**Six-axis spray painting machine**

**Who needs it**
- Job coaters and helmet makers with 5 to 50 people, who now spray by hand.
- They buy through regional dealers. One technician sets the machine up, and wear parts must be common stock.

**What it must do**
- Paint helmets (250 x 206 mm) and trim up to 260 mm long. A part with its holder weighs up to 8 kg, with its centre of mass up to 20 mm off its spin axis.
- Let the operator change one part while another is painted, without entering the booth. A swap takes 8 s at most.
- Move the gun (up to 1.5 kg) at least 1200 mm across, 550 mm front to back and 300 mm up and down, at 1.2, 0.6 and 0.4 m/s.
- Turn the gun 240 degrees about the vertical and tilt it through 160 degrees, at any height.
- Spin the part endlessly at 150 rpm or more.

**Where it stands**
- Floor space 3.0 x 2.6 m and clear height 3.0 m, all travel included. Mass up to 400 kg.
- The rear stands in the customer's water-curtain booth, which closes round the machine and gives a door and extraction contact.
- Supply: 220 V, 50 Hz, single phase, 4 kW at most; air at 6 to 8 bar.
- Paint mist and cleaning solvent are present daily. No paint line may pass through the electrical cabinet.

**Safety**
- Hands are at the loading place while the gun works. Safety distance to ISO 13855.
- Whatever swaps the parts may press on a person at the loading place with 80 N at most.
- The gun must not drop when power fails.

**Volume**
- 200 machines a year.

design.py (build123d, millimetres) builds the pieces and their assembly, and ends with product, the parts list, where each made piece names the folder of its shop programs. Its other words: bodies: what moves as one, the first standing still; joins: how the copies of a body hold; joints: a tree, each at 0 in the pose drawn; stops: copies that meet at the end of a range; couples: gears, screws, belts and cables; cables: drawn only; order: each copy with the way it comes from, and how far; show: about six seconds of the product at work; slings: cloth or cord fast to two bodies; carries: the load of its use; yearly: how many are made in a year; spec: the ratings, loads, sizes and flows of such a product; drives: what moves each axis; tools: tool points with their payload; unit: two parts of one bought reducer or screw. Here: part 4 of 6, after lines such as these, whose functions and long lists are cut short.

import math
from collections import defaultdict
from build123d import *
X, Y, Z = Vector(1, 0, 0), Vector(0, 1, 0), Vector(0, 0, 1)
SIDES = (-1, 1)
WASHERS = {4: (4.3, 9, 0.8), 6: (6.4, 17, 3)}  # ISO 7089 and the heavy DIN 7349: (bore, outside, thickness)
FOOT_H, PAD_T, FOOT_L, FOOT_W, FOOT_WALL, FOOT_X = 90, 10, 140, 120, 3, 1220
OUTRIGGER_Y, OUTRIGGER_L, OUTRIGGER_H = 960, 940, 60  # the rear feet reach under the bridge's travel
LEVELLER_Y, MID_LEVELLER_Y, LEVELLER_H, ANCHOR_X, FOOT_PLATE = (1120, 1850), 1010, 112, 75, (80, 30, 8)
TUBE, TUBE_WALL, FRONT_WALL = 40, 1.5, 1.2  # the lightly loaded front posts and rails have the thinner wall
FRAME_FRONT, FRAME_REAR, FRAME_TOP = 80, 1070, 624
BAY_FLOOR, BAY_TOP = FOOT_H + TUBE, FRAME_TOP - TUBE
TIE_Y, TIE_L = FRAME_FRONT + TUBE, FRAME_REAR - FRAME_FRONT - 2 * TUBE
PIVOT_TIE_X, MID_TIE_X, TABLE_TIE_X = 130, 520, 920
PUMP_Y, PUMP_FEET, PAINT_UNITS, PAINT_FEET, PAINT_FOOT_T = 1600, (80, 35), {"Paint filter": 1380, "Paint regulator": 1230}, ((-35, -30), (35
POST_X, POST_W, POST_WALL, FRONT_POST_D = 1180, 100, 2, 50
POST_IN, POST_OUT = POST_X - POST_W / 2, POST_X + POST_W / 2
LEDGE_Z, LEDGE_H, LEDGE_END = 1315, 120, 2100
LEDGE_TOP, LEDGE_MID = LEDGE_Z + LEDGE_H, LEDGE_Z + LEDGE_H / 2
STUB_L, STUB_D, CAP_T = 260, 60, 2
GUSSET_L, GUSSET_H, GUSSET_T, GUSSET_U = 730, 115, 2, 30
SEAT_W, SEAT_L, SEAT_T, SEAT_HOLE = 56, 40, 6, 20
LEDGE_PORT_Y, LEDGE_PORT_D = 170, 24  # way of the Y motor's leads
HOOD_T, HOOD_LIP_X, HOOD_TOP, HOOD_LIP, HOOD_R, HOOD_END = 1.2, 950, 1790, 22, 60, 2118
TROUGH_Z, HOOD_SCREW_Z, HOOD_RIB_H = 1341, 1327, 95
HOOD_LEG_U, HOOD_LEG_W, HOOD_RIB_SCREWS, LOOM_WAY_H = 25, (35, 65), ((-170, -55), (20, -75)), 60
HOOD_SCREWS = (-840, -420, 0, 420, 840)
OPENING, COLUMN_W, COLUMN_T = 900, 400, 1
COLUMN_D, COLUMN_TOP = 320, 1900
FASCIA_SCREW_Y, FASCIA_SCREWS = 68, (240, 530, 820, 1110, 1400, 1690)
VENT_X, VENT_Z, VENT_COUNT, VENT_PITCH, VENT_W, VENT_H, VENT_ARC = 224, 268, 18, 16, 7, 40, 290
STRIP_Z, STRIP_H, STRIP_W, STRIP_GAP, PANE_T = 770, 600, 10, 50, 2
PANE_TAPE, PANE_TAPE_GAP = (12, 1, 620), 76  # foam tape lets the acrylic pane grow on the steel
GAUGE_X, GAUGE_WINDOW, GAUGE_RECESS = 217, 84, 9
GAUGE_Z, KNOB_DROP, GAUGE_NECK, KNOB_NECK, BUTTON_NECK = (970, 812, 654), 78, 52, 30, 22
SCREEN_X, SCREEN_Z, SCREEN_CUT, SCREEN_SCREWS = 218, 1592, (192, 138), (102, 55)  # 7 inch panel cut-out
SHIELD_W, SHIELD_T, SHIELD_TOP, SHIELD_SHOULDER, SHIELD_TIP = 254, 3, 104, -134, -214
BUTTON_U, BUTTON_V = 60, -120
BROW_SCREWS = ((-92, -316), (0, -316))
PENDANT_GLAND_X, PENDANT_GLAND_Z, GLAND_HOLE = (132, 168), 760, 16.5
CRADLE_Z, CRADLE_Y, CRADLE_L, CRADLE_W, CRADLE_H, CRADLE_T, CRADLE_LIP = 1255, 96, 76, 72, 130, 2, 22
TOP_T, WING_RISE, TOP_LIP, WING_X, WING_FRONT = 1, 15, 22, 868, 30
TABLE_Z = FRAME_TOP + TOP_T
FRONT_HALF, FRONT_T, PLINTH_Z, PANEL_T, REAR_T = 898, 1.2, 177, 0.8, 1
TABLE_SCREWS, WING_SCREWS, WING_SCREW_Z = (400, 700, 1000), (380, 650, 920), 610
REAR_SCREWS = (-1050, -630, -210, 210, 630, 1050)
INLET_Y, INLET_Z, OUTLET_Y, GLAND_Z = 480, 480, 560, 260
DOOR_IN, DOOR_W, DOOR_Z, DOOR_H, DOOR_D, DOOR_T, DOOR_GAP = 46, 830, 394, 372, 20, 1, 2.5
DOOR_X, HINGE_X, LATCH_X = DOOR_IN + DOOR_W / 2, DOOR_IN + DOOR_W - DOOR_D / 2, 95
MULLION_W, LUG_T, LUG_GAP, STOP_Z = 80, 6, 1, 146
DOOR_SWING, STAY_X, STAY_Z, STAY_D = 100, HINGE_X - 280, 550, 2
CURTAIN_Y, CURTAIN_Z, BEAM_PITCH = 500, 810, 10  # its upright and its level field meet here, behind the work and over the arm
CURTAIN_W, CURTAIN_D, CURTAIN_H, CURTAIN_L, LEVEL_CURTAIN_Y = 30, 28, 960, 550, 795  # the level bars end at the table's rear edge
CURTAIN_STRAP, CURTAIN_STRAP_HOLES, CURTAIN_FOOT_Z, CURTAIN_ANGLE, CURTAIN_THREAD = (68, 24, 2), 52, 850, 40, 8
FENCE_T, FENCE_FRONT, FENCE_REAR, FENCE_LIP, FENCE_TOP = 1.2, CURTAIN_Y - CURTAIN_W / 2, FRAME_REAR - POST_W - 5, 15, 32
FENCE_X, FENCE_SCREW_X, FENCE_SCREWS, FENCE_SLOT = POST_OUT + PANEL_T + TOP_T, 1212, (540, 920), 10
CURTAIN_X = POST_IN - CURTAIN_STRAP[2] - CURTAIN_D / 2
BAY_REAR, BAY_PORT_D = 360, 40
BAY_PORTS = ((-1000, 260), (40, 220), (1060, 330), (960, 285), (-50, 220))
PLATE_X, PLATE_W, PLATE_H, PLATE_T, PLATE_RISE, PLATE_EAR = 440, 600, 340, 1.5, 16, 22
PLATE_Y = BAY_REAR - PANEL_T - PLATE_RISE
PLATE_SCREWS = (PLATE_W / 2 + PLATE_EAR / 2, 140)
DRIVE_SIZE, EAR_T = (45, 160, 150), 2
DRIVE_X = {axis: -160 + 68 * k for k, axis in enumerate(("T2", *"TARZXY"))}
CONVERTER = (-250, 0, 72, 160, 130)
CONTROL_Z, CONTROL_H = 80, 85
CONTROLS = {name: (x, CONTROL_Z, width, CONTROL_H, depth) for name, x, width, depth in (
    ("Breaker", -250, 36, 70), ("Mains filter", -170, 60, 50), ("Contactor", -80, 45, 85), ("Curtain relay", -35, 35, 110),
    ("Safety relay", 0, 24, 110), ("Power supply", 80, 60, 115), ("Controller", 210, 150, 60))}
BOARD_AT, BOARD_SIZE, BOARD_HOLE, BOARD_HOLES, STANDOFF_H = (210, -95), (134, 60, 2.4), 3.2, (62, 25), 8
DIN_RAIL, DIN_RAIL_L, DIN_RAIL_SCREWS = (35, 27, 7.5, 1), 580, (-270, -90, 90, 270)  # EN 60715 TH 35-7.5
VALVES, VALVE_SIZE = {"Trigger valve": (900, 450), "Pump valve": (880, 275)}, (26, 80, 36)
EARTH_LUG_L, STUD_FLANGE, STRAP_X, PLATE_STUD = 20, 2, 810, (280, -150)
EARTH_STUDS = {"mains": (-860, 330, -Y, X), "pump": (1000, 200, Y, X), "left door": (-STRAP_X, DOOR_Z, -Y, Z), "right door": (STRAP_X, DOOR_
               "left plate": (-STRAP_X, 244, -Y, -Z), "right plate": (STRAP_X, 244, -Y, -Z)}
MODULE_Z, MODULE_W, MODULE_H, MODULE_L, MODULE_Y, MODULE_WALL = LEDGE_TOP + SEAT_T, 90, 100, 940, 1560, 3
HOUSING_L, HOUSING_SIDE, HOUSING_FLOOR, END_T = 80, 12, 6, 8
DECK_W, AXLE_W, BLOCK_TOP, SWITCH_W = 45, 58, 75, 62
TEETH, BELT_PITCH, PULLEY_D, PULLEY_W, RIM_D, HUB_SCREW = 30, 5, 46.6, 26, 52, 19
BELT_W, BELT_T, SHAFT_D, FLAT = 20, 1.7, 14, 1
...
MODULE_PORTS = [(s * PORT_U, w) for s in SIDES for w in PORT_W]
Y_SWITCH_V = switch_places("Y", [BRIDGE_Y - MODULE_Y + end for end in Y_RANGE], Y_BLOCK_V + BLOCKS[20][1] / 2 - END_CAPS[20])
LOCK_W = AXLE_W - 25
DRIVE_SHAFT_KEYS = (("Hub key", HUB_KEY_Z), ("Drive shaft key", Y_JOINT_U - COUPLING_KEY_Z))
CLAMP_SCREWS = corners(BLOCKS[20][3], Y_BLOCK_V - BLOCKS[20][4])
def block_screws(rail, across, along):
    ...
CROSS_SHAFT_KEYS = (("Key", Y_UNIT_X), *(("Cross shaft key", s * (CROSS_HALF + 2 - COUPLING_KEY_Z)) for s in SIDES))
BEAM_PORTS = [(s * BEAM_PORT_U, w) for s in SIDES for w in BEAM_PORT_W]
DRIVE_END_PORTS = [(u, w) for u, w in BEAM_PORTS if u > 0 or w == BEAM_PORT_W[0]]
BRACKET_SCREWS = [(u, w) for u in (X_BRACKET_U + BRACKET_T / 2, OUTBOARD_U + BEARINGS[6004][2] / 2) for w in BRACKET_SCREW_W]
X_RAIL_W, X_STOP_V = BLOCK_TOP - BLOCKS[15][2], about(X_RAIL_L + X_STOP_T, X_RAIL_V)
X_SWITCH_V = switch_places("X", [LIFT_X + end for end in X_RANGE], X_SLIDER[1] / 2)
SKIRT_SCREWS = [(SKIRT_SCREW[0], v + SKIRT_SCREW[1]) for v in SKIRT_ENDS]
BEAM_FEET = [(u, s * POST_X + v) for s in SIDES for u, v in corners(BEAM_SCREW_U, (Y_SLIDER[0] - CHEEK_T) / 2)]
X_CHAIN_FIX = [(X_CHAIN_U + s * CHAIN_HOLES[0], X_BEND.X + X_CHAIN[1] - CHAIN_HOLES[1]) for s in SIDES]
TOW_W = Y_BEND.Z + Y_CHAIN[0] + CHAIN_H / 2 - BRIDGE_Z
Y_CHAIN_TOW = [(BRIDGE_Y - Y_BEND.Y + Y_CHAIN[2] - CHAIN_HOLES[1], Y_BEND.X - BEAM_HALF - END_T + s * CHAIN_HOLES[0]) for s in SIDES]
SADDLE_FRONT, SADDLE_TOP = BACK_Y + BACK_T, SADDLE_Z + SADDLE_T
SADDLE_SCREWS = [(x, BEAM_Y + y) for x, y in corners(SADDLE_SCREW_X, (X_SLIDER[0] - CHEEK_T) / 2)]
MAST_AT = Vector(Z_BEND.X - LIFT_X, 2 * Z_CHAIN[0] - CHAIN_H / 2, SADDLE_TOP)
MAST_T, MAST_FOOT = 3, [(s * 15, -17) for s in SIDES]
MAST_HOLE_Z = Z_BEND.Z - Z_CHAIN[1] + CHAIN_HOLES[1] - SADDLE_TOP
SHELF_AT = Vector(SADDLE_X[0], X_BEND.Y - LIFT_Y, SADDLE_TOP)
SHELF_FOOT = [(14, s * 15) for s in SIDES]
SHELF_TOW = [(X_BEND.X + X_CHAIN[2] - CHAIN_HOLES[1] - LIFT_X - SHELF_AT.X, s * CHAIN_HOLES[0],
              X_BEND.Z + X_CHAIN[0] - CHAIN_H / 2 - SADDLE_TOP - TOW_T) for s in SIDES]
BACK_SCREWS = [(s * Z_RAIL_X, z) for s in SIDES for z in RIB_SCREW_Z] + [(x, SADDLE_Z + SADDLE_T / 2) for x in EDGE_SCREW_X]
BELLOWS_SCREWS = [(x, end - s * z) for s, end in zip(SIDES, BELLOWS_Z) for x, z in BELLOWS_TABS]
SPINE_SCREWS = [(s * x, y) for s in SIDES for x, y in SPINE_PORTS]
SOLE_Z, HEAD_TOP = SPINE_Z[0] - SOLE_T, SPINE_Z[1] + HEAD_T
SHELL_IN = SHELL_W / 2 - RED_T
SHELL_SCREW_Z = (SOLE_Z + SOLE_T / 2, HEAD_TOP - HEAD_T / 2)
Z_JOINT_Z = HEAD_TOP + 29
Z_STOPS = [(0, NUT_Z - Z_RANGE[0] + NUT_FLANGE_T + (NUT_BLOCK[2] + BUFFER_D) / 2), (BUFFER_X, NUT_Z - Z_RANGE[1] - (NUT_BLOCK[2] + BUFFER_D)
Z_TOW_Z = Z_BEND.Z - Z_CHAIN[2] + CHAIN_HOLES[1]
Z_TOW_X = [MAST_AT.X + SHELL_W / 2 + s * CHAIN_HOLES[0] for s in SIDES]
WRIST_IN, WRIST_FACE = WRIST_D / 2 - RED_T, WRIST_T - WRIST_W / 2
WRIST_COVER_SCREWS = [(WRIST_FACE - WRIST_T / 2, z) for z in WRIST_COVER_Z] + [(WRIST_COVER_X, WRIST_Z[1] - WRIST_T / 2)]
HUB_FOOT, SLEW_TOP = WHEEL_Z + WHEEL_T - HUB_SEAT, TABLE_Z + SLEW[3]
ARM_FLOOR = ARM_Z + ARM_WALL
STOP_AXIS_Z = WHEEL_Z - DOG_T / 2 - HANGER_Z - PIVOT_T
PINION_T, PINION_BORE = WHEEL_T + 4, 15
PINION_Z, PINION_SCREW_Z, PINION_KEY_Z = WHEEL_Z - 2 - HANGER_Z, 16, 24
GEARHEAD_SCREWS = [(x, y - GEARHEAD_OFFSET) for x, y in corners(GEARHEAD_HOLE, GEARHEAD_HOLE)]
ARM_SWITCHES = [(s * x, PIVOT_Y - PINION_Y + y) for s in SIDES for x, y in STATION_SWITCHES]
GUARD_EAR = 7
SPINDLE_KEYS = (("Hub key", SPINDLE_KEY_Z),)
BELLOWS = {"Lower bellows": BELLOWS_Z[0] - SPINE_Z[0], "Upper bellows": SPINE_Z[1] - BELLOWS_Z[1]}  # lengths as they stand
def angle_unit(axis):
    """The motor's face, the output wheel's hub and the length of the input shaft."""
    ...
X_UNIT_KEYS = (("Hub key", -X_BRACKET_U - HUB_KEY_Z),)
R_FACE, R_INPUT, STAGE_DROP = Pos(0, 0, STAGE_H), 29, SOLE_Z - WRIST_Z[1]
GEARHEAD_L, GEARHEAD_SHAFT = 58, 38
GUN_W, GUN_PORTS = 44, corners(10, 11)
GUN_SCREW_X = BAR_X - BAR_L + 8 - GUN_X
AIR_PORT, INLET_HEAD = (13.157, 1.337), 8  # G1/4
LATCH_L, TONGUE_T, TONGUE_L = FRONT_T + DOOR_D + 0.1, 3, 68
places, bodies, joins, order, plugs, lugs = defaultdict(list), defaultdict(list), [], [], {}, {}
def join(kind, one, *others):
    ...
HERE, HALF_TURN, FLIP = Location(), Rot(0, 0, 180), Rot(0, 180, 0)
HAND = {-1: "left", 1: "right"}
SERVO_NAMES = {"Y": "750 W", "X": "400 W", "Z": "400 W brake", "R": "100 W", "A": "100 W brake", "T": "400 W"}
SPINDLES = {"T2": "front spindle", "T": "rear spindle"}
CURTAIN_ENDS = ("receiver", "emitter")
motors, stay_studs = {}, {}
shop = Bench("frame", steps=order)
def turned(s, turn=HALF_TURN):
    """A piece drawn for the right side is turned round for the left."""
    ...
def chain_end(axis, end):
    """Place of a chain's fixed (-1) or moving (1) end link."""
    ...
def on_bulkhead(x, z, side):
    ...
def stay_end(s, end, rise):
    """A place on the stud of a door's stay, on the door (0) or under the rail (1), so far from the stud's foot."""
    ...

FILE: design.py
def weld_frame():
    """MIG fillets on the tubes, TIG stitches on the sheets. The weldment is drilled from templates and coated as one."""
    jig = shop.aside()
    rear_y, tie_xs = FRAME_REAR - POST_W / 2, (PIVOT_TIE_X, MID_TIE_X, TABLE_TIE_X)
    low_rails = [jig.put("Rear rail", (0, FRAME_REAR - TUBE / 2, RAIL_Z[0]), Z)]
    low_ties = jig.several("Tie", [(x, TIE_Y, RAIL_Z[0]) for x in about(2 * MID_TIE_X)], Z)
    low_rails.append(jig.put("Front rail", (0, FRAME_FRONT + TUBE / 2, RAIL_Z[0]), -Y))
    bay = jig.put("Electrics bay", (0, BAY_REAR, BAY_FLOOR), Z)
    for x, z, side, _ in EARTH_STUDS.values():  # masked in coating
        join("weld", jig.put("Weld stud", facing(on_bulkhead(x, z, side), side), side), bay)
    uprights = jig.several("Upright", [(s * PIVOT_TIE_X, FRAME_REAR - TUBE / 2, BAY_FLOOR) for s in SIDES], Z, 500)
    front_posts = jig.several("Front post", [(s * POST_X, FRAME_FRONT + FRONT_POST_D / 2, FOOT_H) for s in SIDES], -Y)
    rear_posts = jig.several("Rear post", [Pos(s * POST_X, rear_y, FOOT_H) * turned(s) for s in SIDES], Y, 150)
    top_rails = [jig.put("Rear rail", (0, FRAME_REAR - TUBE / 2, RAIL_Z[1]), Y), jig.put("Front rail", (0, FRAME_FRONT + TUBE / 2, RAIL_Z[1]), -Y)]
    top_ties = jig.several("Tie", [(s * x, TIE_Y, RAIL_Z[1]) for x in tie_xs for s in SIDES], Z, 800)
    for rails, ties in ((low_rails, low_ties), (top_rails, top_ties)):
        join("weld", rails[0], *ties, *rear_posts, *uprights)
        join("weld", rails[1], *ties, *front_posts)
    join("weld", bay, low_rails[1], *low_ties)
    for s in SIDES:
        stay_studs[s, 1] = jig.put("Weld stud", stay_end(s, 1, 0), -Z)
        join("weld", top_rails[1], stay_studs[s, 1])
    join("weld", jig.put("Pivot plate", (0, PIVOT_Y, PIVOT_PLATE_Z), Z), *top_ties[:2], top_rails[0])
    for s, tie in zip(SIDES, top_ties):
        join("weld", jig.put("Motor hanger", Pos(0, PINION_Y, HANGER_Z) * turned(s), -Z), tie)
    stance, levellers = [(s * FOOT_X, FRAME_FRONT + 10) for s in SIDES], [(low_rails[0], FOOT_H, 0, Pos(0, MID_LEVELLER_Y) * Rot(0, 0, -90))]
    feet = jig.several("Foot", [(x, y, (FOOT_H + PAD_T) / 2) for x, y in stance], -Z)
    for s, foot, front_post, rear_post in zip(SIDES, feet, front_posts, rear_posts):
        join("weld", foot, front_post)
        join("weld", outrigger := jig.put("Outrigger", (s * POST_X, OUTRIGGER_Y, FOOT_H - OUTRIGGER_H / 2), -Z), rear_post)
        levellers += [(outrigger, FOOT_H - OUTRIGGER_H, POST_WALL, Pos(s * POST_X, y) * turned(s)) for y in LEVELLER_Y]
    for above, z, _, at in levellers:
        join("weld", above, jig.put("Foot plate", at * Pos(0, 0, z - FOOT_PLATE[2]), -Z))

    join("weld", jig.put("Plinth", (0, 0, FOOT_H), -Y), low_rails[1])
    front = jig.put("Front panel", (0, 0, PLINTH_Z), -Y)
    join("weld", front, "Plinth-1", top_rails[1], jig.put("Mullion", (0, FRONT_T + DOOR_D / 2, DOOR_Z), Z, 500))
    join("weld", "Mullion-1", *jig.several("Door stop", [(0, FRONT_T + DOOR_D, z) for z in about(2 * STOP_Z, DOOR_Z)], Z, 500))
    hinges = [(x, DOOR_D / 2, DOOR_Z + z) for x, z in corners(HINGE_X, (DOOR_H + LUG_T) / 2 + LUG_GAP)]
    join("weld", front, *jig.several("Hinge lug", hinges, Y, 40))

    columns = []
    for s, front_post, rear_post in zip(SIDES, front_posts, rear_posts):
        hand, stub_y = HAND[s].title(), LEDGE_END - STUB_D / 2
        side = jig.put("Side panel", (s * (POST_OUT + PANEL_T / 2), FRAME_FRONT, FOOT_H + 2), X * s)
        join("weld", side, front_post, rear_post)
        columns.append(column := jig.put(f"{hand} column", (s * OPENING, 0, 0), Z, 1300))
        ledge = jig.put(f"{hand} ledge", (s * POST_X, FRAME_FRONT, LEDGE_MID), Y, 1100)
        stub = jig.put("Stub", Pos(s * POST_IN, stub_y, LEDGE_MID) * turned(s), Y)
        join("weld", ledge, front_post, rear_post, column, stub, jig.put("Ledge cap", (s * POST_X, LEDGE_END, LEDGE_MID), Y))
        for u in about(2 * GUSSET_U):
            join("weld", jig.put("Gusset", (s * POST_X + u, FRAME_REAR, LEDGE_Z), -Z, 150), ledge, rear_post)
        join("weld", ledge, *jig.several("Module seat", [(s * POST_X, MODULE_Y + v, LEDGE_TOP) for v in SEAT_V], Z))
        join("weld", stub, jig.put("Stub cap", Pos(s * (POST_IN - STUB_L), stub_y, LEDGE_MID) * turned(s), X * -s),
             jig.put("Module seat", Pos(s * (STAND_X + STAND_SEAT), stub_y, LEDGE_TOP) * Rot(0, 0, 90), Z))
        join("weld", column, side, jig.put("Column lid", Pos(s * OPENING, 0, COLUMN_TOP + COLUMN_T / 2) * turned(s, FLIP), Z))
    join("weld", jig.put("Header", (0, FRAME_FRONT, COLUMN_TOP), -Y, 200), *columns)
    jig.several("Levelling foot", [at for *_, at in levellers], -Z, 130)
    jig.several("Nut M12", [at * Pos(0, 0, z + wall) for _, z, wall, at in levellers], Z, 100)
    pads = shop.several("Foot pad", stance, Z)
    shop.fit("frame", jig, Z)
    for pad, foot in zip(pads, feet):
        join("glue", pad, foot)


def hang_plate(name, plate, s):
    stud = plate.on(facing((s * PLATE_STUD[0], 0, PLATE_STUD[1]), -Y, -Z))
    stud.put("Earth stud", facing((0, 0, -PLATE_T), -Z), -Z)
    stud.earth(f"on {HAND[s]} plate")
    shop.fit(name, plate, -Y, 500)
    shop.on(plate.at).bolts([(x, PLATE_RISE - PLATE_T, z) for x, z in corners(*PLATE_SCREWS)], -Y, PLATE_T + PANEL_T)


def fit_electrics():
    controls, drives = (shop.aside(Pos(s * PLATE_X, PLATE_Y, DOOR_Z)) for s in SIDES)
    sheet, board = controls.put("Control plate", HERE, -Y), controls.on(facing((BOARD_AT[0], 0, BOARD_AT[1]), -Y))
    join("press", sheet, *board.several("Standoff", [(x, y, -PLATE_T) for x, y in corners(*BOARD_HOLES)], -Z))
    board.put("Output board", (0, 0, STANDOFF_H - PLATE_T), Z)
    board.screws("Cap screw M3x6", [(x, y, STANDOFF_H - PLATE_T + BOARD_SIZE[2]) for x, y in corners(*BOARD_HOLES)], Z)
    rail = controls.put("DIN rail", facing((0, 0, CONTROL_Z), -Y), -Y)
    controls.screws("Sheet screw 4.2x9.5", [(x, -DIN_RAIL[3], CONTROL_Z) for x in DIN_RAIL_SCREWS], -Y)
    join("snap", rail, *(controls.put(name, facing((x, 0, z), -Y), -Y, 200) for name, (x, z, *_) in CONTROLS.items()))
    hang_plate("control plate", controls, -1)

    drives.put("Drive plate", HERE, -Y)
    for name, x in (("Converter", CONVERTER[0]), *((f"Servo drive {SERVO_NAMES[axis[0]][:5]}", x) for axis, x in DRIVE_X.items())):
        drives.put(name, facing((x, 0, 0), -Y), -Y, 200)
    drives.screws("Sheet screw 4.2x9.5", [(x, -EAR_T, z) for x, z in DRIVE_SCREWS], -Y)
    hang_plate("drive plate", drives, 1)
    for name, (x, z, side, toward) in EARTH_STUDS.items():
        shop.on(facing(on_bulkhead(x, z, side) + side * STUD_FLANGE, side, toward)).earth(name)


PUMP_AT = Pos(POST_X, PUMP_Y, FOOT_H) * Rot(0, 0, 90)


def fit_services():
    """Valves, the wet end, and every grommet, gland and inlet of the frame."""
    ports = [facing((POST_X, LEDGE_PORT_Y, LEDGE_Z), -Z), facing((POST_X, LEDGE_END + CAP_T, LEDGE_MID), Y)]
    for wall, at in zip(("Right ledge-1", "Ledge cap-2"), ports):
        join("snap", wall, shop.on(at).put("Grommet", HERE, Z))
    way_out = facing((Y_BEND.X, COLUMN_D - COLUMN_T / 2, TROUGH_Z + LOOM_WAY_H / 2), Y)
    join("snap", "Right column-1", shop.put("Loom grommet strip", way_out, Y))
    for x in PENDANT_GLAND_X:
        shop.panel_part("Gland", facing((OPENING + x, COLUMN_D, PENDANT_GLAND_Z), Y), COLUMN_T, "Gland nut")
    for name, (x, z) in VALVES.items():
        shop.put(name, facing((x, BAY_REAR, z), Y), Y, 800)
        shop.bolts([(u, BAY_REAR + EAR_T, w) for u, w in ears(x, z, *VALVE_SIZE)], Y, EAR_T + PANEL_T)
    shop.put("Pump", PUMP_AT, Z)
    for name, y in PAINT_UNITS.items():
        shop.put(name, (POST_X, y, FOOT_H), Z)
    shop.reached(X * 300).several("Sheet screw 4.2x13", [(POST_X + x, y, FOOT_H + PAINT_FOOT_T) for x, y in PAINT_SCREWS], Z, 250)
    shop.several("Bay grommet", [facing((x, BAY_REAR, z), Y) for x, z in BAY_PORTS], Y)
    join("snap", "Electrics bay-1", *shop.steps[-1]["put"])
    for s, inlet in zip(SIDES, ("Isolator", "Air inlet")):
        shop.panel_part(inlet, facing((s * (POST_OUT + PANEL_T), INLET_Y, INLET_Z), X * s), PANEL_T)
        for y in (INLET_Y, OUTLET_Y):
            shop.panel_part("Gland", facing((s * (POST_OUT + PANEL_T), y, GLAND_Z), X * s), PANEL_T, "Gland nut")
    shop.put("Air filter", facing((POST_OUT + PANEL_T + INLET_HEAD, INLET_Y, INLET_Z), X), X)


def fit_doors():
    for k, z in enumerate(about(2 * STOP_Z, DOOR_Z), 1):
        join("glue", f"Door stop-{k}", *shop.several("Door pad", [facing((s * (DOOR_IN + 1), FRONT_T + DOOR_D, z), Y) for s in SIDES], -Y))
    for s in SIDES:
        door, latch = shop.on(body=f"{HAND[s]} door"), f"{HAND[s]} latch"
        shop.put("Hinge washer", (s * HINGE_X, DOOR_D / 2, DOOR_Z - DOOR_H / 2 - LUG_GAP), -Y)
        leaf = door.aside()
        stud = leaf.on(facing((s * STRAP_X, DOOR_T, DOOR_Z), Y, Z))
        panel = leaf.put("Door", Pos(s * DOOR_X, 0, DOOR_Z) * turned(s, FLIP), -Y)
        stay_studs[s, 0] = leaf.put("Weld stud", stay_end(s, 0, 0), Y)
        join("weld", panel, stay_studs[s, 0], stud.put("Weld stud", HERE, Z))
        stud.on(Pos(0, 0, STUD_FLANGE)).earth(f"on {HAND[s]} door")
        door.fit(f"{HAND[s]} door", leaf, -Y)
        for up in SIDES:
            shop.put("Hinge pin", facing((s * HINGE_X, DOOR_D / 2, DOOR_Z + up * (DOOR_H / 2 + LUG_GAP + LUG_T)), Z * up), Z * up, 40)
        stay = shop.put("Door stay", (s * STAY_X, 0, 0), "tied")
        for end, (bench, out) in enumerate(((door, Y), (shop, -Z))):
            join("tie", stay, stay_studs[s, end])
            bench.put("Nut M6", stay_end(s, end, STUD_FLANGE + STAY_D), out, 20)
        lock = door.on(facing((s * LATCH_X, 0, DOOR_Z), -Y))
        lock.together([("Latch", HERE, None), ("Latch spindle", HERE, latch)], Z)
        lock.put("Panel nut M22", facing((0, 0, -DOOR_T), -Z), -Z, 40)
        lock.put("Latch tongue", Pos(0, 0, -LATCH_L) * turned(s), -Z, 40, latch)
        lock.screws("Button screw M5x10", [(0, 0, -LATCH_L - TONGUE_T)], -Z, latch)


def fit_table():
    table = shop.aside()
    join("weld", table.put("Table top", (0, 0, FRAME_TOP), Z), table.put("Table kerb", (0, FRAME_REAR - WING_RISE / 2, TABLE_Z + WING_RISE / 2), Z))
    shop.fit("table", table, [Z * 30, Y * 1200])
    shop.screws("Sheet screw 4.2x9.5", [(s * TABLE_TIE_X, y, TABLE_Z) for s in SIDES for y in TABLE_SCREWS], Z)
    for s in SIDES:
        shop.put(f"{HAND[s].title()} wing", (s * WING_X, 0, TABLE_Z), [Z * 60, X * -s * 450, Y * 1100])
        shop.bolts([(s * FENCE_X, WING_SCREWS[0], WING_SCREW_Z)], X * s, TOP_T + PANEL_T)


def fit_guards():
    """The receivers stand on the left and the emitters on the right. Each guard shares two bolts with its wing."""
    for s, kind in zip(SIDES, CURTAIN_ENDS):
        shop.panel_part("Gland", Pos(s * CURTAIN_X, CURTAIN_Y, TABLE_Z + WING_RISE), TOP_T, "Gland nut")
        shop.put(f"{HAND[s].title()} guard", (s * FENCE_X, 0, 0), X * s, 300)
        shop.screws("Sheet screw 4.2x9.5", [(s * FENCE_SCREW_X, y, LEDGE_Z - FENCE_T) for y in FENCE_SCREWS], -Z)
        shop.bolts([(s * (FENCE_X + FENCE_T), y, WING_SCREW_Z) for y in WING_SCREWS[1:]], X * s, FENCE_T + TOP_T + PANEL_T)
        shop.put(f"Light curtain {kind}", Pos(s * CURTAIN_X, CURTAIN_Y, 0) * turned(s), X * -s)
        shop.screws("Sheet screw 4.2x9.5", [(s * (POST_IN - CURTAIN_STRAP[2]), y, LEDGE_MID) for y in about(CURTAIN_STRAP_HOLES, CURTAIN_Y)], X * -s)
        shop.screws("Button screw M4x8", [(s * CURTAIN_X, FENCE_FRONT - FENCE_T, CURTAIN_FOOT_Z)], -Y)
        t, corner = CURTAIN_STRAP[2], Vector(s * CURTAIN_X, CURTAIN_Y + CURTAIN_W / 2, CURTAIN_Z + CURTAIN_W / 2)
        shop.put(f"Level light curtain {kind}", Pos(s * (POST_IN - t), LEVEL_CURTAIN_Y, CURTAIN_Z) * turned(s, FLIP), X * -s)
        shop.screws("Sheet screw 4.2x9.5", [(s * (POST_IN - t), FRAME_REAR - POST_W / 2, z) for z in about(CURTAIN_STRAP_HOLES, CURTAIN_Z)], X * -s)
        shop.put("Curtain angle", corner, Z)
        shop.screws("Button screw M4x8", [corner + Vector(0, t, CURTAIN_FOOT_Z - corner.Z)], Y)
        shop.screws("Button screw M4x8", [corner + Vector(0, CURTAIN_ANGLE / 2, t)], Z)


def fit_fascia(s):
    hand, front = HAND[s].title(), shop.aside(Pos(s * OPENING, 0, 0))
    face = front.put(f"{hand} fascia", HERE, -Y)
    bevel = front.put(f"{hand} bevel", HERE, Y)
    join("weld", face, bevel, front.put("Fascia cheek", (s * (COLUMN_W - COLUMN_T / 2), 0, 0), X * s))
    if s < 0:
        tapes = front.several("Pane tape", [(x, COLUMN_T, STRIP_Z) for x in about(PANE_TAPE_GAP, -VENT_X)], Y)
        join("glue", face, *tapes)
        join("glue", front.put("Slot pane", (-VENT_X, COLUMN_T + PANE_TAPE[1], STRIP_Z), Y), *tapes)
    else:
        join("weld", face, front.put("Gauge tray", Pos(GAUGE_X, COLUMN_T + GAUGE_RECESS, STRIP_Z) * HALF_TURN, Y))
        join("weld", bevel, front.put("Pendant cradle", (0, CRADLE_Y, CRADLE_Z), -X))
        for z in GAUGE_Z:
            gauge, knob = (front.on(facing((GAUGE_X, GAUGE_RECESS, z - drop), -Y)) for drop in (0, KNOB_DROP))
            gauge.together([("Gauge", HERE), ("Gauge dial", (0, 0, 7))], Z)
            gauge.put("Gauge ring", facing((0, 0, -COLUMN_T), -Z), -Z)
            knob.put("Regulator", (0, 0, -COLUMN_T), -Z)
            knob.put("Regulator ring", HERE, Z)
        screen = front.on(SCREEN_PLANE.location * Pos(0, 0, SHIELD_T))
        screen.put("Screen shield", (0, 0, -SHIELD_T), Z)
        screen.together([("Touch screen", HERE), ("Screen display", (0, 5, 5))], Z)
        screen.screws("Button screw M4x8", [(x, y, -SHIELD_T - COLUMN_T) for x, y in corners(*SCREEN_SCREWS)], -Z)
        screen.bolts([(x, y, -SHIELD_T) for x, y in BROW_SCREWS], Z, COLUMN_T)
        for side, button in zip(SIDES, ("Start button", "Stop button")):
            screen.panel_part(button, Pos(side * BUTTON_U, BUTTON_V), SHIELD_T + COLUMN_T)
    rows = [([Vector(s * x, FASCIA_SCREW_Y, z) for z in heights], X * s * side)
            for x, heights, side in ((OPENING, INNER_SCREWS, -1), (OPENING + COLUMN_W, FASCIA_SCREWS, 1))]
    for points, out in rows:
        join("press", f"{hand} column-1", *shop.several("Clinch nut", [facing(p - out * 2 * COLUMN_T, -out) for p in points], -out, 15))
    shop.fit(f"{HAND[s]} fascia", front, -Y)
    for points, out in rows:
        shop.screws("Button screw M4x6", points, out)


def fit_guide(bench, piece, size, length, across, blocks_at, runner):
    """Rails on z = 0 along y, with their blocks."""
    _, _, screw, floor = RAILS[size]
    bench.several(piece, [(u, 0, 0) for u in across], Z)
    bench.screws(f"Cap screw M{screw}x16", [(u, v, floor) for u in across for v in rail_holes(length, EVERY)], Z)
    for v in blocks_at:
        bench.several(f"Rail block {size}", [(u, v, 0) for u in across], Y, length, runner)


def fit_buffers(bench, axis, v, toward):
    """Two buffers on the face of a stop plate."""
    bench.several("End buffer", [facing((s * END_BUFFER_U[axis], v, END_BUFFER_W), toward) for s in SIDES], toward, 20)


def fit_housing(module, piece, s, end):
    """A housing with its stop plate, at the rear (1) or front (-1) end of a Y module."""
    group = module.aside()
    housing = group.put(piece, Pos(0, end * Y_DRIVE_V, 0) * turned(s), Z)
    stop = group.on(Pos(0, end * MODULE_L / 2, 0) * turned(end))
    stop.put("Y stop plate", HERE, -Y)
    stop.screws("Cap screw M4x16", [(u, -END_T, w) for u, w in Y_STOP_SCREWS], -Y)
    fit_buffers(stop, "Y", -END_T, -Y)
    module.fit(housing.lower(), group, Y * end, 100)


def fit_idler(bench, name, v):
    """A flanged idler on two bearings in its tension fork."""
    fork = bench.aside(Pos(0, v, AXLE_W))
    wheel, axle = fork.aside(facing((0, 0, 0), X), name), fork.on(facing((0, 0, 0), X))
    idler = wheel.put("Idler", HERE, Z)
    for s in SIDES:
        join("press", idler, wheel.bearing(6001, facing((0, 0, s * PULLEY_W / 2), Z * -s), Z * s, bench.body, name)[1])
    fork.put("Tension fork", HERE, Z)
    fork.fit(name, wheel, Y)
    axle.several("Idler spacer", [facing((0, 0, s * PULLEY_W / 2), Z * s) for s in SIDES], X)
    axle.put("Idler axle", HERE, Z)
    axle.several("E-clip", [facing((0, 0, s * (FORK_W / 2 + END_PLAY)), Z * s) for s in SIDES], -X)
    bench.fit(f"{name} fork", fork, -Y, 100)


def tension(bench, v):
    """The screws of an idler's end plate, whose outer face is at v."""
    bench.screws("Cap screw M6x25", [(s * PULL_U, v, AXLE_W) for s in SIDES], -Y)
    bench.screws("Set screw M6x16", [(0, v + END_T + IDLER_INSET - FORK_BACK - 16, LOCK_W)], -Y)


def fit_slider(bench, axis, size, across, block_v, v, idler_v, body):
    runner = bench.on(Pos(0, v, 0), body)
    runner.put(f"{axis} slider", (0, 0, BLOCK_TOP), Z)
    heads = [Vector(*at, BELT_BED) for at in block_screws(size, across, about(2 * block_v)) if at not in CLAMP_SCREWS]
    if axis == "X":
        runner.several("Washer M4", heads, Z)
        heads = [at + Z * WASHERS[4][2] for at in heads]
    runner.screws(f"Cap screw M{RAILS[size][2]}x12", heads, Z)
    bench.put(f"{axis} belt", (0, idler_v, AXLE_W), "threaded")  # an open length whose ends meet under the clamp, drawn as a loop
    runner.put("Belt clamp", (0, 0, BELT_BED), Z)
    runner.screws("Cap screw M5x14" if axis == "X" else "Cap screw M5x20", [(u, w, BELT_BED + CLAMP_SIZE[2]) for u, w in CLAMP_SCREWS], Z)


def fit_y_module(s):
    module, end = shop.aside(Pos(s * POST_X, MODULE_Y, MODULE_Z)), MODULE_L / 2 + HOUSING_L
    module.put("Module body", turned(s), Z)
    fit_guide(module.on(Pos(0, 0, DECK_W)), "Y rail", 20, Y_RAIL_L, [0], about(2 * Y_BLOCK_V, BRIDGE_Y - MODULE_Y), "bridge")
    if s > 0:
        face = BLOCKS[20][0] / 2 + SWITCH_GAP
        module.switches([(face, v, SWITCH_W) for v in Y_SWITCH_V], -X, MODULE_W / 2 - face)

    fit_housing(module, "Drive housing", s, 1)
    axle, half = module.on(facing((0, Y_DRIVE_V, AXLE_W), X * -s, Y), "cross shaft"), MODULE_W / 2
    pressed = axle.aside()
    shaft = pressed.put("Drive shaft", HERE, Z)
    join("press", shaft, pressed.bearing(6002, facing((0, 0, half), -Z), -Z, "cross shaft", "frame", 100)[0])
    for key in DRIVE_SHAFT_KEYS:
        pressed.key(SHAFT_D, *key)
    axle.put("Pulley", HERE, X)
    axle.fit(f"{HAND[s]} drive shaft", pressed, Z, 110)
    axle.several("Wide washer M6", [(v, 0, half) for v in about(2 * KEEPER_V)], Z, 60, "frame")
    axle.screws("Cap screw M6x12", [(v, 0, half + WASHERS[6][2]) for v in about(2 * KEEPER_V)], Z, "frame")
    join("press", shaft, axle.bearing(6001, Pos(0, 0, -half), -Z, "cross shaft", "frame")[0])
    axle.put("E-clip", facing((0, 0, -half), -Z), -X)
    axle.set_screw("Set screw M5x8", SHAFT_D, HUB_SCREW)

    fit_housing(module, "Idler housing", s, -1)
    fit_idler(module, f"{HAND[s]} idler", Y_IDLER_V)
    fit_slider(module, "Y", 20, [0], Y_BLOCK_V, BRIDGE_Y - MODULE_Y, Y_IDLER_V, "bridge")
    module.put("Module end", Pos(0, end + END_T * (s < 0), 0) * turned(s), Y)
    module.put("Tension end", (0, -end - END_T, 0), -Y)
    for side in SIDES:
        module.screws("Cap screw M5x100", [(u, side * (end + END_T), w) for u, w in MODULE_PORTS], Y * side)
    tension(module, -end - END_T)
    shop.fit(f"{HAND[s]} module", module, X * s)
    seated = shop.on(module.at)
    seated.several("Cap screw M6x12", [(side * SEAT_HOLE, v, MODULE_WALL) for side in SIDES for v in SEAT_V], Z, 130)  # levelling shims left out
    seated.put("Module cover", (0, 0, MODULE_H), Z)
    seated.screws("Button screw M4x8", [(0, v, MODULE_H + COVER_T) for v in about(MODULE_L + COVER_LAP)], Z)


def fit_y_axis():
    fit_y_module(-1)
    line = shop.aside(facing((0, CROSS_Y, CROSS_Z), X, Z))
    shaft = line.on(keyed := Rot(0, 0, -90), "cross shaft")
    shaft.put("Cross shaft", HERE, Z)
    shaft.key(CROSS_D, *CROSS_SHAFT_KEYS[0])
    unit = line.on(Pos(0, 0, STAND_X))
    unit.reducer("Y", angle_unit("Y")[0], "cross shaft", Z, keyed)
    for s, key in zip(SIDES, CROSS_SHAFT_KEYS[1:]):
        stand = shop.aside(Pos(s * STAND_X, CROSS_Y, CROSS_Z) * turned(s))
        housing = stand.put("Shaft stand", HERE, Z)
        join("press", housing, stand.bearing(6004, facing((0, 0, 0), X), -X, "cross shaft", "frame")[1])
        line.fit(f"{HAND[s]} stand", stand, Z * s)
        if s > 0:
            unit.screws("Cap screw M5x25", [(x, y, STAND_T) for x, y in circle(SERVO[60][1])], Z)
        coupling = shaft.on(facing((0, 0, s * (CROSS_HALF + 2)), Z * s))
        shaft.key(CROSS_D, *key)
        coupling.clamp("Y", coupling.put("Y coupling", HERE, Z), 0, "Cross shaft-1")
    unit.servo("Y", angle_unit("Y")[0], Z)
    shop.fit("cross shaft", line, [X * 30, Z * 300])
    shop.screws("Cap screw M6x16", [(x, CROSS_Y + y, MODULE_Z + STAND_FOOT[1]) for x, y in corners(STAND_X + STAND_SEAT, SEAT_HOLE)], Z)
    fit_y_module(1)
    for k, at in enumerate(places["Y coupling"], 1):
        shop.on(at, "cross shaft").clamp("Y", f"Y coupling-{k}", 1, f"Drive shaft-{k}")
    shop.several("Coupling guard", [Pos(s * GUARD_X[0], CROSS_Y, CROSS_Z) * turned(s) for s in SIDES], Z, 200)
    for side in SIDES:
        shop.screws("Sheet screw 4.2x9.5", [(s * x, CROSS_Y + side * (STUB_D / 2 + HOOD_T), GUARD_SCREW_Z) for s in SIDES for x in GUARD_SCREW_X], Y * side)

def fit_bridge():
    beam = shop.on(Pos(0, BRIDGE_Y, BRIDGE_Z) * Rot(0, 0, -90), "bridge")
    beam.put("Bridge beam", HERE, Z, 400)
    beam.screws("Cap screw M5x12", [(u, v, BEAM_FLOOR) for u, v in BEAM_FEET], Z)
    fit_guide(beam.on(Pos(0, X_RAIL_V, X_RAIL_W)), "X rail", 15, X_RAIL_L, about(2 * X_RAIL_U), about(2 * X_BLOCK_V, LIFT_X - X_RAIL_V), "carriage")
    for end, v in zip(SIDES, X_STOP_V):
        beam.put("X stop plate", (0, v, 0), Z)
        for s in SIDES:
            beam.screws("Button screw M5x10", [(s * BEAM_W / 2, v, w) for w in X_STOP_SCREW_W], X * s)
        fit_buffers(beam, "X", v - end * X_STOP_T / 2, Y * -end)
    face = X_SLIDER[0] / 2 + SWITCH_GAP
    beam.switches([(face, v, X_SWITCH_W) for v in X_SWITCH_V], -X, BEAM_W / 2 - face, piece="Short limit switch")
    fit_idler(beam, "X idler", X_IDLER_V)

    drive, outside = beam.aside(), BEAM_HALF + END_T
    unit = drive.on(facing((X_BRACKET_U, X_DRIVE_V, AXLE_W), X, Z))
    drive.put("Reducer bracket", (X_BRACKET_U, X_DRIVE_V, AXLE_W), Z)
    unit.reducer("X", angle_unit("X")[0], "X pulley", -Z)
    unit.screws("Cap screw M5x20", [(x, y, BRACKET_T) for x, y in circle(SERVO[60][1])], Z)
    pulley = unit.on(facing((0, 0, -X_BRACKET_U), -Z), "X pulley")
    unit.on(body="X pulley").key(SHAFT_D, *X_UNIT_KEYS[0])
    pulley.put("Pulley", HERE, -Z)
    pulley.set_screw("Set screw M5x8", SHAFT_D, HUB_SCREW)
    outboard = pulley.on(facing((0, 0, -PULLEY_W / 2), -Z))
    journal = outboard.put("Pulley journal", HERE, Z)
    outboard.screws("Cap screw M4x12", [(x, y, JOURNAL_FLANGE[1]) for x, y in circle(PULLEY_PCD)], Z)
    inner, _ = outboard.bearing(6004, Pos(0, 0, OUTBOARD_U - PULLEY_W / 2), Z, "X pulley", "bridge")
    join("press", journal, inner)  # warmed, so that it goes on without force
    drive.put("Bearing bracket", (OUTBOARD_U, X_DRIVE_V, AXLE_W), X)
    unit.servo("X", angle_unit("X")[0], Y)
    drive.put("Beam drive end", (0, BEAM_HALF, 0), Y)
    drive.screws("Cap screw M5x20", [(u, outside, w) for u, w in BRACKET_SCREWS], Y)
    beam.fit("X drive", drive, Y)
    beam.screws("Cap screw M5x20", [(u, outside, w) for u, w in DRIVE_END_PORTS], Y)

    fit_slider(beam, "X", 15, about(2 * X_RAIL_U), X_BLOCK_V, LIFT_X, X_IDLER_V, "carriage")
    beam.put("Beam idler end", (0, -outside, 0), -Y)
    beam.screws("Cap screw M5x20", [(u, -outside, w) for u, w in BEAM_PORTS], -Y)
    tension(beam, -outside)
    beam.put("Y chain arm", (0, outside, 0), Y)
    beam.screws("Button screw M4x8", [(u, outside + TOW_T, w) for u, w in TOW_SCREWS], Y)
    shop.put("Chain end", chain_end("Y", 1), X, body="bridge")
    beam.screws("Button screw M4x6", [(u, outside + v, TOW_W + TOW_T) for u, v in Y_CHAIN_TOW], Z)
    beam.put("Chain tray", HERE, -X, 110)
    beam.screws("Sheet screw 4.2x9.5", [(TRAY_SCREW_U, v, -RED_T) for v in TRAY_SCREWS], -Z)
    shop.put("Chain end", chain_end("X", -1), Z, 150, "bridge")
    beam.screws("Button screw M4x6", [(u, v, -RED_T) for u, v in X_CHAIN_FIX], -Z)
    beam.put("Beam lid", (0, 0, BEAM_H), Z)
    beam.screws("Button screw M4x8", [(u, v, BEAM_H + RED_T) for u, v in corners(STRIP_SCREW_U, BEAM_HALF + END_T / 2)], Z)
    cover = beam.aside()
    join("weld", cover.put("Bridge cover", HERE, Z), *cover.several("Skirt end", [(0, v, 0) for v in SKIRT_ENDS], -X, 150))
    beam.fit("bridge cover", cover, X)
    beam.screws("Sheet screw 4.2x9.5", [(u, v, -RED_T) for u, v in SKIRT_SCREWS], -Z)
    beam.screws("Button screw M4x8", [(FACE_SCREW_U, v, BEAM_H + RED_T) for v in FACE_SCREWS], Z)


LIFT_AT = Pos(LIFT_X, LIFT_Y, 0)


def fit_carriage():
    group, carriage = shop.aside(LIFT_AT, "carriage"), shop.on(LIFT_AT, "carriage")
    group.put("Saddle", (0, 0, SADDLE_Z), Z)
    group.several("Carriage rib", [(s * Z_RAIL_X, SADDLE_FRONT, SADDLE_TOP) for s in SIDES], Z)
    group.screws("Cap screw M5x20", [(s * Z_RAIL_X, y, SADDLE_Z) for s in SIDES for y in RIB_SCREW_Y], -Z)
    group.put("Carriage plate", (0, BACK_Y, BACK_Z[0]), -Y)
    group.screws("Sunk screw M5x25", [(x, BACK_Y, z) for x, z in BACK_SCREWS], -Y)
    carriage.fit("carriage", group, Z)
    carriage.screws("Cap screw M5x20", [(x, y, SADDLE_TOP) for x, y in SADDLE_SCREWS], Z)
    arm = carriage.on(Pos(SHELF_AT))
    arm.put("X chain arm", HERE, Y)
    arm.screws("Button screw M4x8", [(x, y, TOW_T) for x, y in SHELF_FOOT], Z)
    shop.put("Chain end", chain_end("X", 1), Z, body="carriage")
    arm.screws("Button screw M4x6", SHELF_TOW, -Z)


def fit_lift():
    lift, carriage = shop.aside(LIFT_AT, "lift"), shop.on(LIFT_AT, "carriage")
    lift.put("Lift spine", (0, 0, SPINE_Z[0]), Z)
    fit_guide(lift.on(facing((0, SPINE_Y[1], Z_RAIL_Z), Y)), "Z rail", 15, Z_RAIL_L, about(2 * Z_RAIL_X), [Z_RAIL_Z - z for z in Z_BLOCK_Z[::-1]], "carriage")
    lift.several("Buffer", [facing((x, SPINE_Y[0] + TROUGH_FLOOR, z), Y) for x, z in Z_STOPS], Y)
    for s, z in zip(SIDES, SPINE_Z):
        join("press", "Lift spine-1", *lift.several("Dowel", [facing((x, y, z - s * DOWEL_DEPTH), Z * s) for x, y in SPINE_DOWELS], Z * s))
    lift.put("Lift sole", (0, 0, SOLE_Z), -Z)
    lift.screws("Cap screw M5x25", [(x, y, SOLE_Z) for x, y in SPINE_SCREWS], -Z)

    screw, nut_top = lift.aside(Pos(0, SCREW_Y, 0), "carriage"), NUT_Z + NUT_BLOCK[2] / 2
    screw.together([("Ball screw", facing((0, 0, SPINE_Z[0]), Z, -Y), "ball screw"), ("Ball nut", (0, 0, nut_top), None)], Z)
    screw.put("Nut block", (0, 0, NUT_Z), -Z, 500)
    screw.screws("Cap screw M5x20", [(x, y, nut_top + NUT_FLANGE_T) for x, y in circle(NUT_PCD)], Z)
    join("press", "Ball screw-1", screw.bearing(6000, facing((0, 0, SPINE_Z[0]), -Z), -Z, "ball screw", "lift")[0])
    lift.fit("ball screw", screw, [Z * 15, Y * 100])
    lift.put("Lift head", (0, 0, SPINE_Z[1]), Z)
    lift.screws("Cap screw M5x30", [(x, y, HEAD_TOP) for x, y in SPINE_SCREWS], Z)
    # The shim is picked on the bench so that the outer rings stand 0.02 to 0.07 proud of the head.
    lift.put("Bearing shim", (0, SCREW_Y, HEAD_TOP - 2 * BEARINGS[7001][2] - SHIM[2]), Z)
    for k in (2, 1):  # push fits: the lock nut clamps the inner rings, and the bell the outer ones
        lift.bearing(7001, Pos(0, SCREW_Y, HEAD_TOP - k * BEARINGS[7001][2]), Z, "ball screw", "lift")
    lift.put("Lock nut M12", (0, SCREW_Y, HEAD_TOP), Z, body="ball screw")
    coupling = lift.on(facing((0, SCREW_Y, Z_JOINT_Z), Z, -Y), "ball screw")
    lift.put("Motor bell", (0, SCREW_Y, HEAD_TOP), Z)
    coupling.clamp("Z", coupling.put("Z coupling", HERE, Z), 0, "Ball screw-1")
    lift.servo("Z", Pos(0, SCREW_Y, HEAD_TOP + BELL_H), -Y, "ball screw")
    coupling.clamp("Z", "Z coupling-1", 1, motors["Z"][1])

    stage = lift.on(Pos(0, 0, SOLE_Z))
    stage.reducer("R", R_FACE, "wrist", -Z)
    stage.screws("Cap screw M4x16", [(x, y, -FLANGE_T) for x, y in circle(STAGE_PCD)], -Z)
    stage.reached(Y * -200).servo("R", R_FACE, -Y)
    face = BACK_Y - NUT_BLOCK[1] - SWITCH_GAP
    lift.switches([(Z_SWITCH_X, face, z) for z in Z_SWITCH_Z], Y, face - SPINE_Y[0], [Y * -7.5, Z * 40, Y * -100])
    for s, piece, z, outside, screw in zip(SIDES, BELLOWS, SPINE_Z, (SOLE_Z, HEAD_TOP), ("Cap screw M4x20", "Cap screw M4x25")):
        cover = lift.on(Pos(0, 0, z) * turned(-s, FLIP))
        join("glue", *cover.together([(piece, HERE), ("Bellows foot", HERE), ("Bellows flange", (0, 0, BELLOWS[piece]), "carriage")], Y))
        lift.screws(screw, [(x, y, outside) for x, y in BELLOWS_FEET], Z * s)
    carriage.fit("lift", lift, -Y)
    carriage.screws("Cap screw M4x16", [(x, SADDLE_FRONT, z) for x, z in block_screws(15, about(2 * Z_RAIL_X), Z_BLOCK_Z) + BELLOWS_SCREWS], Y)
    # The nut block is tightened last, with the lift at the foot of its stroke, where the screw's fixed bearing lines it up.
    carriage.screws("Cap screw M5x20", [(x, SADDLE_FRONT, NUT_Z + z) for x, z in corners(*NUT_SCREWS)], Y)


def fit_wrist():
    wrist = shop.on(LIFT_AT, "wrist")
    wrist.put("Wrist top", (0, 0, WRIST_Z[1]), -Z)
    wrist.screws("Cap screw M4x16", [(x, y, WRIST_Z[1] - WRIST_T) for x, y in circle(STAGE_OUT_PCD)], -Z)
    side = wrist.aside()
    side.put("Wrist side", (WRIST_FACE, 0, TILT_Z), -X)
    unit = side.on(facing((WRIST_FACE, 0, TILT_Z), -X, Z))
    unit.reducer("A", angle_unit("A")[0], "gun", -Z)
    unit.screws("Cap screw M4x16", [(x, y, WRIST_T) for x, y in circle(SERVO[40][1])], Z)
    unit.servo("A", angle_unit("A")[0], Z)
    join("press", "Wrist side-1", side.put("Cable sleeve", facing((-WRIST_W / 2, 0, WRIST_PORT_Z), -X, Z), -X))
    wrist.fit("tilt drive", side, -X)
    wrist.screws("Cap screw M5x20", [(-WRIST_W / 2, s * WRIST_SCREW_Y, WRIST_Z[1] - WRIST_T / 2) for s in SIDES], -X)
    cover = wrist.aside(Pos(0, 0, WRIST_Z[0]))
    join("weld", cover.put("Wrist cover", HERE, Z), cover.put("Wrist floor", HERE, -Z))
    wrist.fit("wrist cover", cover, X)
    for s in SIDES:
        wrist.screws("Button screw M4x8", [(x, s * WRIST_D / 2, z) for x, z in WRIST_COVER_SCREWS], Y * s)
    bar, gun = wrist.on(facing((BAR_X, 0, TILT_Z), -X, Z), "gun"), wrist.on(facing((GUN_X, 0, TILT_Z), Y), "gun")
    bar.put("Gun bar", HERE, Z)
    bar.screws("Cap screw M4x12", [(x, y, BAR_FLANGE[1]) for x, y in circle(BAR_PCD)], Z)
    gun.together([("Gun body", HERE), ("Air cap", HERE), ("Flow knob", HERE)], -X)
    gun.screws("Set screw M6x16", [(GUN_SCREW_X, FLAT - BAR_D / 2 - 16, 0)], -Y)
    plugs["gun"] = [gun.point((x, -GUN_W / 2 - 14, z)) for x, z in GUN_PORTS]


def fit_lift_cover():
    lift, side, cover = shop.on(LIFT_AT, "lift"), shop.aside(LIFT_AT, "lift"), shop.aside(LIFT_AT, "lift")
    tow = Vector(-SHELL_W / 2, -CHAIN_H / 2 - MAST_T, Z_TOW_Z)
    join("weld", panel := side.put("Lift side", (0, 0, SHELL_HEM), Z), side.put("Z chain arm", tow, -X))
    join("press", panel, *side.several("Clinch nut", [facing((-SHELL_IN, LAP_SCREW_Y, z), X) for z in LAP_SCREW_Z], X, 20))
    join("snap", panel, *side.several("Loom grommet", [facing((-SHELL_W / 2, 0, z), -X) for z in (SHELL_PORT_Z, HOSE_PORT_Z)], -X))
    lift.fit("lift side", side, [X * -10, Y * -250])
    lift.screws("Button screw M4x8", [(-SHELL_W / 2, y, z) for y in SHELL_SCREW_Y for z in SHELL_SCREW_Z], -X)
    chain = shop.aside(body="carriage")
    chain.put("Chain end", chain_end("Z", -1), Z)
    mast = chain.on(LIFT_AT * Pos(MAST_AT))
    mast.put("Chain mast", HERE, -X)
    mast.screws("Button screw M4x8", [(s * CHAIN_HOLES[0], -MAST_T, MAST_HOLE_Z) for s in SIDES], -Y)
    shop.fit("chain mast", chain, -X)
    shop.on(mast.at, "carriage").screws("Cap screw M4x12", [(x, y, MAST_T) for x, y in MAST_FOOT], Z)
    shop.put("Chain end", chain_end("Z", 1), -X, body="lift")
    lift.screws("Button screw M4x8", [tow + X * x for x in Z_TOW_X], -Y)

    # The lift is wired and plugged before its cover goes on.
    join("weld", cover.put("Lift cover", (0, 0, SHELL_TIP), Z), cover.put("Lift cap", (0, 0, SHELL_TOP), Z, 300))
    lift.fit("lift cover", cover, [Z * 230, Y * -250])
    lift.screws("Button screw M4x8", [(SHELL_W / 2, y, z) for y in SHELL_SCREW_Y for z in SHELL_SCREW_Z], X)
    lift.screws("Button screw M4x6", [(-SHELL_W / 2 - RED_T, LAP_SCREW_Y, z) for z in LAP_SCREW_Z], -X)


def fit_station(s, axis, name):
    """Each spindle has a servo of its own inside the arm, so the one that is being loaded stands still."""
    station, seated = (bench(Pos(0, PIVOT_Y + s * STATION, ARM_TOP), "arm") for bench in (shop.aside, shop.on))
    inward, (lower, upper) = Rot(0, 0, -90 * s), SPINDLE_BEARINGS
    housing, turning = station.put("Spindle housing", HERE, Z), station.on(inward, name)
    rings = [station.bearing(6004, Pos(0, 0, upper), Z, name, "arm")[0]]
    join("press", housing, station.put("Lip seal", (0, 0, BOSS_H - 7), Z))
    turning.put("Spindle spacer", HERE, -Z)
    rings.append(station.bearing(6004, Pos(0, 0, lower), -Z, name, "arm")[0])
    join("press", turning.put("Spindle", HERE, Z, 250), *rings)  # with the lower inner ring on the press's anvil
    turning.put("Lock nut M20", facing((0, 0, lower), -Z), -Z, 150)
    turning.key(SHAFT_D, *SPINDLE_KEYS[0])
    station.put("Earthing brush", facing((0, 0, BRUSH_Z), X), X)
    seated.fit(name, station, Z, 150)
    seated.screws("Cap screw M5x30", [(x, v, RING_H) for x, v in circle(RING_PCD)], Z)
    drive = seated.aside(Pos(0, 0, T_UNIT_Z) * inward)
    drive.reducer(axis, angle_unit("T")[0], name, Z)
    drive.servo(axis, angle_unit("T")[0], -Z)
    seated.fit(f"{axis} drive", drive, [Z * (SPINDLE_END - T_UNIT_Z - 5), Y * s * 260])
    seated.screws("Cap screw M5x40", [(x, v, RING_H) for x, v in circle(SERVO[60][1])], Z)
    top = seated.on(body=name)
    top.put("Labyrinth cap", HERE, Z)
    top.put("Spindle disc", (0, 0, DISC_Z), Z)
    top.put("Work stem", facing((0, 0, DISC_Z + DISC_T), Z, Y), Z, 40)
    top.screws("Cap screw M5x30", [(x, v, DISC_Z + DISC_T + STEM_FLANGE[1]) for x, v in circle(HEAD_PCD)], Z)
    top.screws("Cap screw M6x12", [(x, v, DISC_Z + DISC_T) for x, v in circle(DISC_PCD, 4, 0)], Z)


def fit_exchange():
    pivot = shop.on(Pos(0, PIVOT_Y, 0), "arm")
    pivot.several("Wide washer M6", [(x, y, PIVOT_PLATE_Z + PIVOT_T) for x, y in PIVOT_PADS], Z, body="frame")  # levelling shims left out
    pivot.put("Pivot seat", (0, 0, TABLE_Z), Z, body="frame")
    pivot.reached(Y * 400).several("Cap screw M6x20", [facing((x, y, PIVOT_PLATE_Z), -Z) for x, y in PIVOT_PADS], -Z, 60, "frame")
    pivot.together([("Slewing outer ring", (0, 0, TABLE_Z), "frame"), ("Slewing inner ring", (0, 0, TABLE_Z), None)], Z)
    pivot.screws("Cap screw M5x30", [(x, y, SLEW_TOP - 5.5) for x, y in circle(SLEW_OUTER_PCD, SLEW_HOLES, 0)], Z, "frame")
    pivot.put("Pivot hub", (0, 0, HUB_FOOT), Z)
    arm = pivot.aside()
    beam = arm.put("Exchange arm", (0, 0, ARM_Z + ARM_W / 2), Z)
    nuts = [facing((x, v + y, ARM_TOP - ARM_WALL), -Z) for v in about(2 * STATION) for x, y in circle(RING_PCD)]
    join("press", beam, *arm.several("Clinch nut M5", nuts, -Z, 15))
    doubler = arm.put("Arm doubler", (0, 0, ARM_FLOOR), Y, ARM_L)
    arm.screws("Button screw M5x10", [(x, y, ARM_Z) for x, y in corners(*DOUBLER_SCREWS)], -Z)
    pivot.fit("arm", arm, Z, 100)
    pivot.screws("Cap screw M5x25", [(x, y, ARM_FLOOR + DOUBLER[2]) for x, y in circle(SLEW_INNER_PCD, SLEW_HOLES, 0)], Z)
    join("press", doubler, pivot.put("Pivot sleeve", (0, 0, ARM_FLOOR + DOUBLER[2]), Z, 150))
    pivot.put("Spur wheel", (0, 0, WHEEL_Z), [Z * -3.5, Y * 300])
    pivot.put("Stop dog", (0, 0, WHEEL_Z - DOG_T), [Z * -10, Y * 300])
    pivot.reached(Y * 400).screws("Cap screw M5x35", [(x, y, WHEEL_Z - DOG_T) for x, y in circle(HUB_PCD)], -Z)

    motor, hung = (bench(Pos(0, PINION_Y, HANGER_Z)) for bench in (shop.aside, shop.on))
    mesh = motor.on(Rot(0, 0, -90 + 180 / PINION_TEETH), "pinion")
    stops = [Vector(s * STOP_X, PIVOT_Y - PINION_Y - DOG_W / 2, PIVOT_T) for s in SIDES]
    join("weld", motor.put("Motor plate", HERE, Z), *motor.several("Stop block", [at - Y * STOP_SET for at in stops], Z))
    for at in stops:
        stop = motor.aside(facing(at + Z * STOP_AXIS_Z, Y))
        bolt = stop.put("Stop bolt", HERE, Z)
        stop.put("Stop bolt nut", (0, 0, -STOP_SET), -Z)
        motor.fit(bolt.lower(), stop, Y, 40)
    motors["exchange"] = motor.together([("Gear motor", HERE, None), ("Gear motor shaft", motor.at.inverse() * mesh.at, "pinion")], -Z, 60)
    motor.screws("Cap screw M6x65", [(x, y, -GEARHEAD_L) for x, y in GEARHEAD_SCREWS], -Z)
    mesh.key(PINION_BORE, "Pinion key", PINION_KEY_Z)
    mesh.put("Slip hub", (0, 0, PINION_Z), Z)
    mesh.set_screw("Set screw M4x6", PINION_BORE, PINION_SCREW_Z)
    mesh.put("Pinion", (0, 0, PINION_Z), Z)
    mesh.put("Slip hub nut", (0, 0, PINION_Z + PINION_T), Z)
    motor.put("Pinion guard", (0, 0, PIVOT_T), Z)
    motor.screws("Cap screw M4x12", [(s * PINION_GUARD_SCREW, 0, PIVOT_T + GUARD_EAR) for s in SIDES], Z)
    face = WHEEL_Z - DOG_T - SWITCH_GAP - HANGER_Z
    motor.switches([(x, y, face) for x, y in ARM_SWITCHES], Z, face)
    hung.fit("exchange drive", motor, [Y * -190, Z * -100, X * -350, Y * 740])
    hung.several("Wide washer M6", [facing((x, y, -HANGER_T), -Z) for x, y in corners(*HANGER_SCREWS)], -Z, 20)
    hung.screws("Cap screw M6x14", [(x, y, -HANGER_T - WASHERS[6][2]) for x, y in corners(*HANGER_SCREWS)], -Z)

    for s, (axis, name) in zip(SIDES, SPINDLES.items()):
        fit_station(s, axis, name)
        cap = pivot.put("Arm cap", Pos(0, s * ARM_L / 2, ARM_Z + ARM_W / 2) * turned(-s), Y * s)
        join("glue", cap, pivot.put("Arm pad", facing((0, s * ARM_L / 2, ARM_TOP - 1 - ARM_PAD[1] / 2), Y * s), Y * s))
    for s in SIDES:
        ends = corners(ARM_L / 2 - ARM_CAP_SCREW[0], ARM_CAP_SCREW[1])
        pivot.screws("Sheet screw 4.2x9.5", [(s * ARM_W / 2, y, ARM_Z + ARM_W / 2 + z) for y, z in ends], X * s)
    pivot.put("Arm lid", (0, 0, ARM_TOP), Z)
    pivot.screws("Sheet screw 4.2x9.5", [(x, y, ARM_TOP + ARM_LID[2]) for x, y in corners(*LID_SCREWS)], Z)


def close_up():
    join("clamp", shop.put("Edge trim", (0, FRAME_FRONT + COLUMN_T / 2, COLUMN_TOP), -Z), "Header-1")
    shop.put("Rear panel", (0, FRAME_REAR, FOOT_H), [Y * 10, X * -2600])
    shop.screws("Sheet screw 4.2x9.5", [(x, FRAME_REAR + REAR_T, z) for x in REAR_SCREWS for z in RAIL_Z], Y)
    for s in SIDES:
        hood = shop.aside(Pos(s * POST_OUT, HOOD_Y, LEDGE_Z) * turned(s))
        join("weld", hood.put("Hood", HERE, Z), *(hood.put("Hood end", (0, end * (HOOD_L + HOOD_T) / 2, HOOD_TOP - LEDGE_Z), Y * end) for end in SIDES))
        shop.fit(f"{HAND[s]} hood", hood, [Y * 8, X * s * 500])
        shop.screws("Sheet screw 4.2x9.5", [(s * (POST_OUT + x), COLUMN_D + HOOD_T, HOOD_TOP + z) for x, z in HOOD_END_SCREWS], Y)
        shop.screws("Button screw M4x8", [(s * (POST_OUT + x), HOOD_END + HOOD_T, HOOD_TOP + z) for x, z in HOOD_LEG_SCREWS], Y)
        shop.screws("Sheet screw 4.2x9.5", [(s * (POST_OUT + HOOD_T), HOOD_Y + v, HOOD_SCREW_Z) for v in HOOD_SCREWS], X * s)
    shop.put("Chain end", chain_end("Y", -1), Y, 500)
    shop.screws("Button screw M4x6", [(POST_OUT + x, HOOD_Y + y, TROUGH_Z - HOOD_T) for x, y in Y_CHAIN_FIX], -Z)
    join("snap", "Hood-2", shop.put("Grommet", PAINT_PORT, Z))
    pendant = shop.on(facing((OPENING - CRADLE_W + CRADLE_T + 0.5, CRADLE_Y, CRADLE_Z), -X, -Y))
    pendant.together([("Pendant", HERE), ("Pendant display", (0, 86, -2)), ("Pendant stop", (0, 186, 0))], [Y * (CRADLE_LIP + 2), Z * 200])
    join("rests", "Pendant-1", "Pendant cradle-1")
    front = shop.on(Pos(0, PIVOT_Y - STATION, ARM_TOP + STEM_TOP), "front spindle")
    holder = front.aside()
    form = holder.put("Head form", HERE, Z)
    holder.put("Helmet nest", HERE, -Z)
    holder.screws("Button screw M4x8", [(x, y, NEST_Z - NEST_T) for x, y in circle(FORM_PCD)], -Z)
    for s in SIDES:
        holder.put("Helmet spring", turned(s), -Z)
        holder.bolts([(s * x, 0, NEST_Z) for x in LEAF_SCREW_X], Z, NEST_T + LEAF_T)
    front.fit("helmet holder", holder, Z, 100)
    front.put("Set screw M6x10", facing((0, STEM_SPIGOT[0] / 2 - FLAT + 10, STEM_SPIGOT[1] / 2), Y), Y, 30)
    join("rests", front.put("Helmet", (0, 0, FORM_H), Z, 200), form)
    join("rests", shop.put("Trim part", (0, PIVOT_Y + STATION, ARM_TOP + STEM_TOP), [Z * 20, X * 60, Z * 40, Y * -200], body="rear spindle"), "Work stem-2")


weld_frame()
fit_electrics()
fit_services()
fit_doors()
fit_table()
fit_guards()
for hand in SIDES:
    fit_fascia(hand)
fit_exchange()
fit_y_axis()
fit_bridge()
fit_carriage()
fit_lift()
fit_wrist()
fit_lift_cover()
close_up()


# ---------------------------------------------------------------- leads and hoses

cables = []
POWER, MOTOR, SIGNAL, SENSOR = (8, "black rubber"), (7, "#c8c8c4 plastic"), (5.5, "#b4b8b4 plastic"), (4, "black rubber")
CORD, SUCTION = (10, "black rubber"), (9, "white plastic")
WIRE, EARTH, AIR, PAINT = (4, "blue plastic"), (4, "green plastic"), (6, "#e4e4e0 plastic"), (6, "white plastic")
MAIN_AIR = (8, AIR[1])  # 8 x 6: 200 Nl/min lose 0.6 bar on the way to the gun
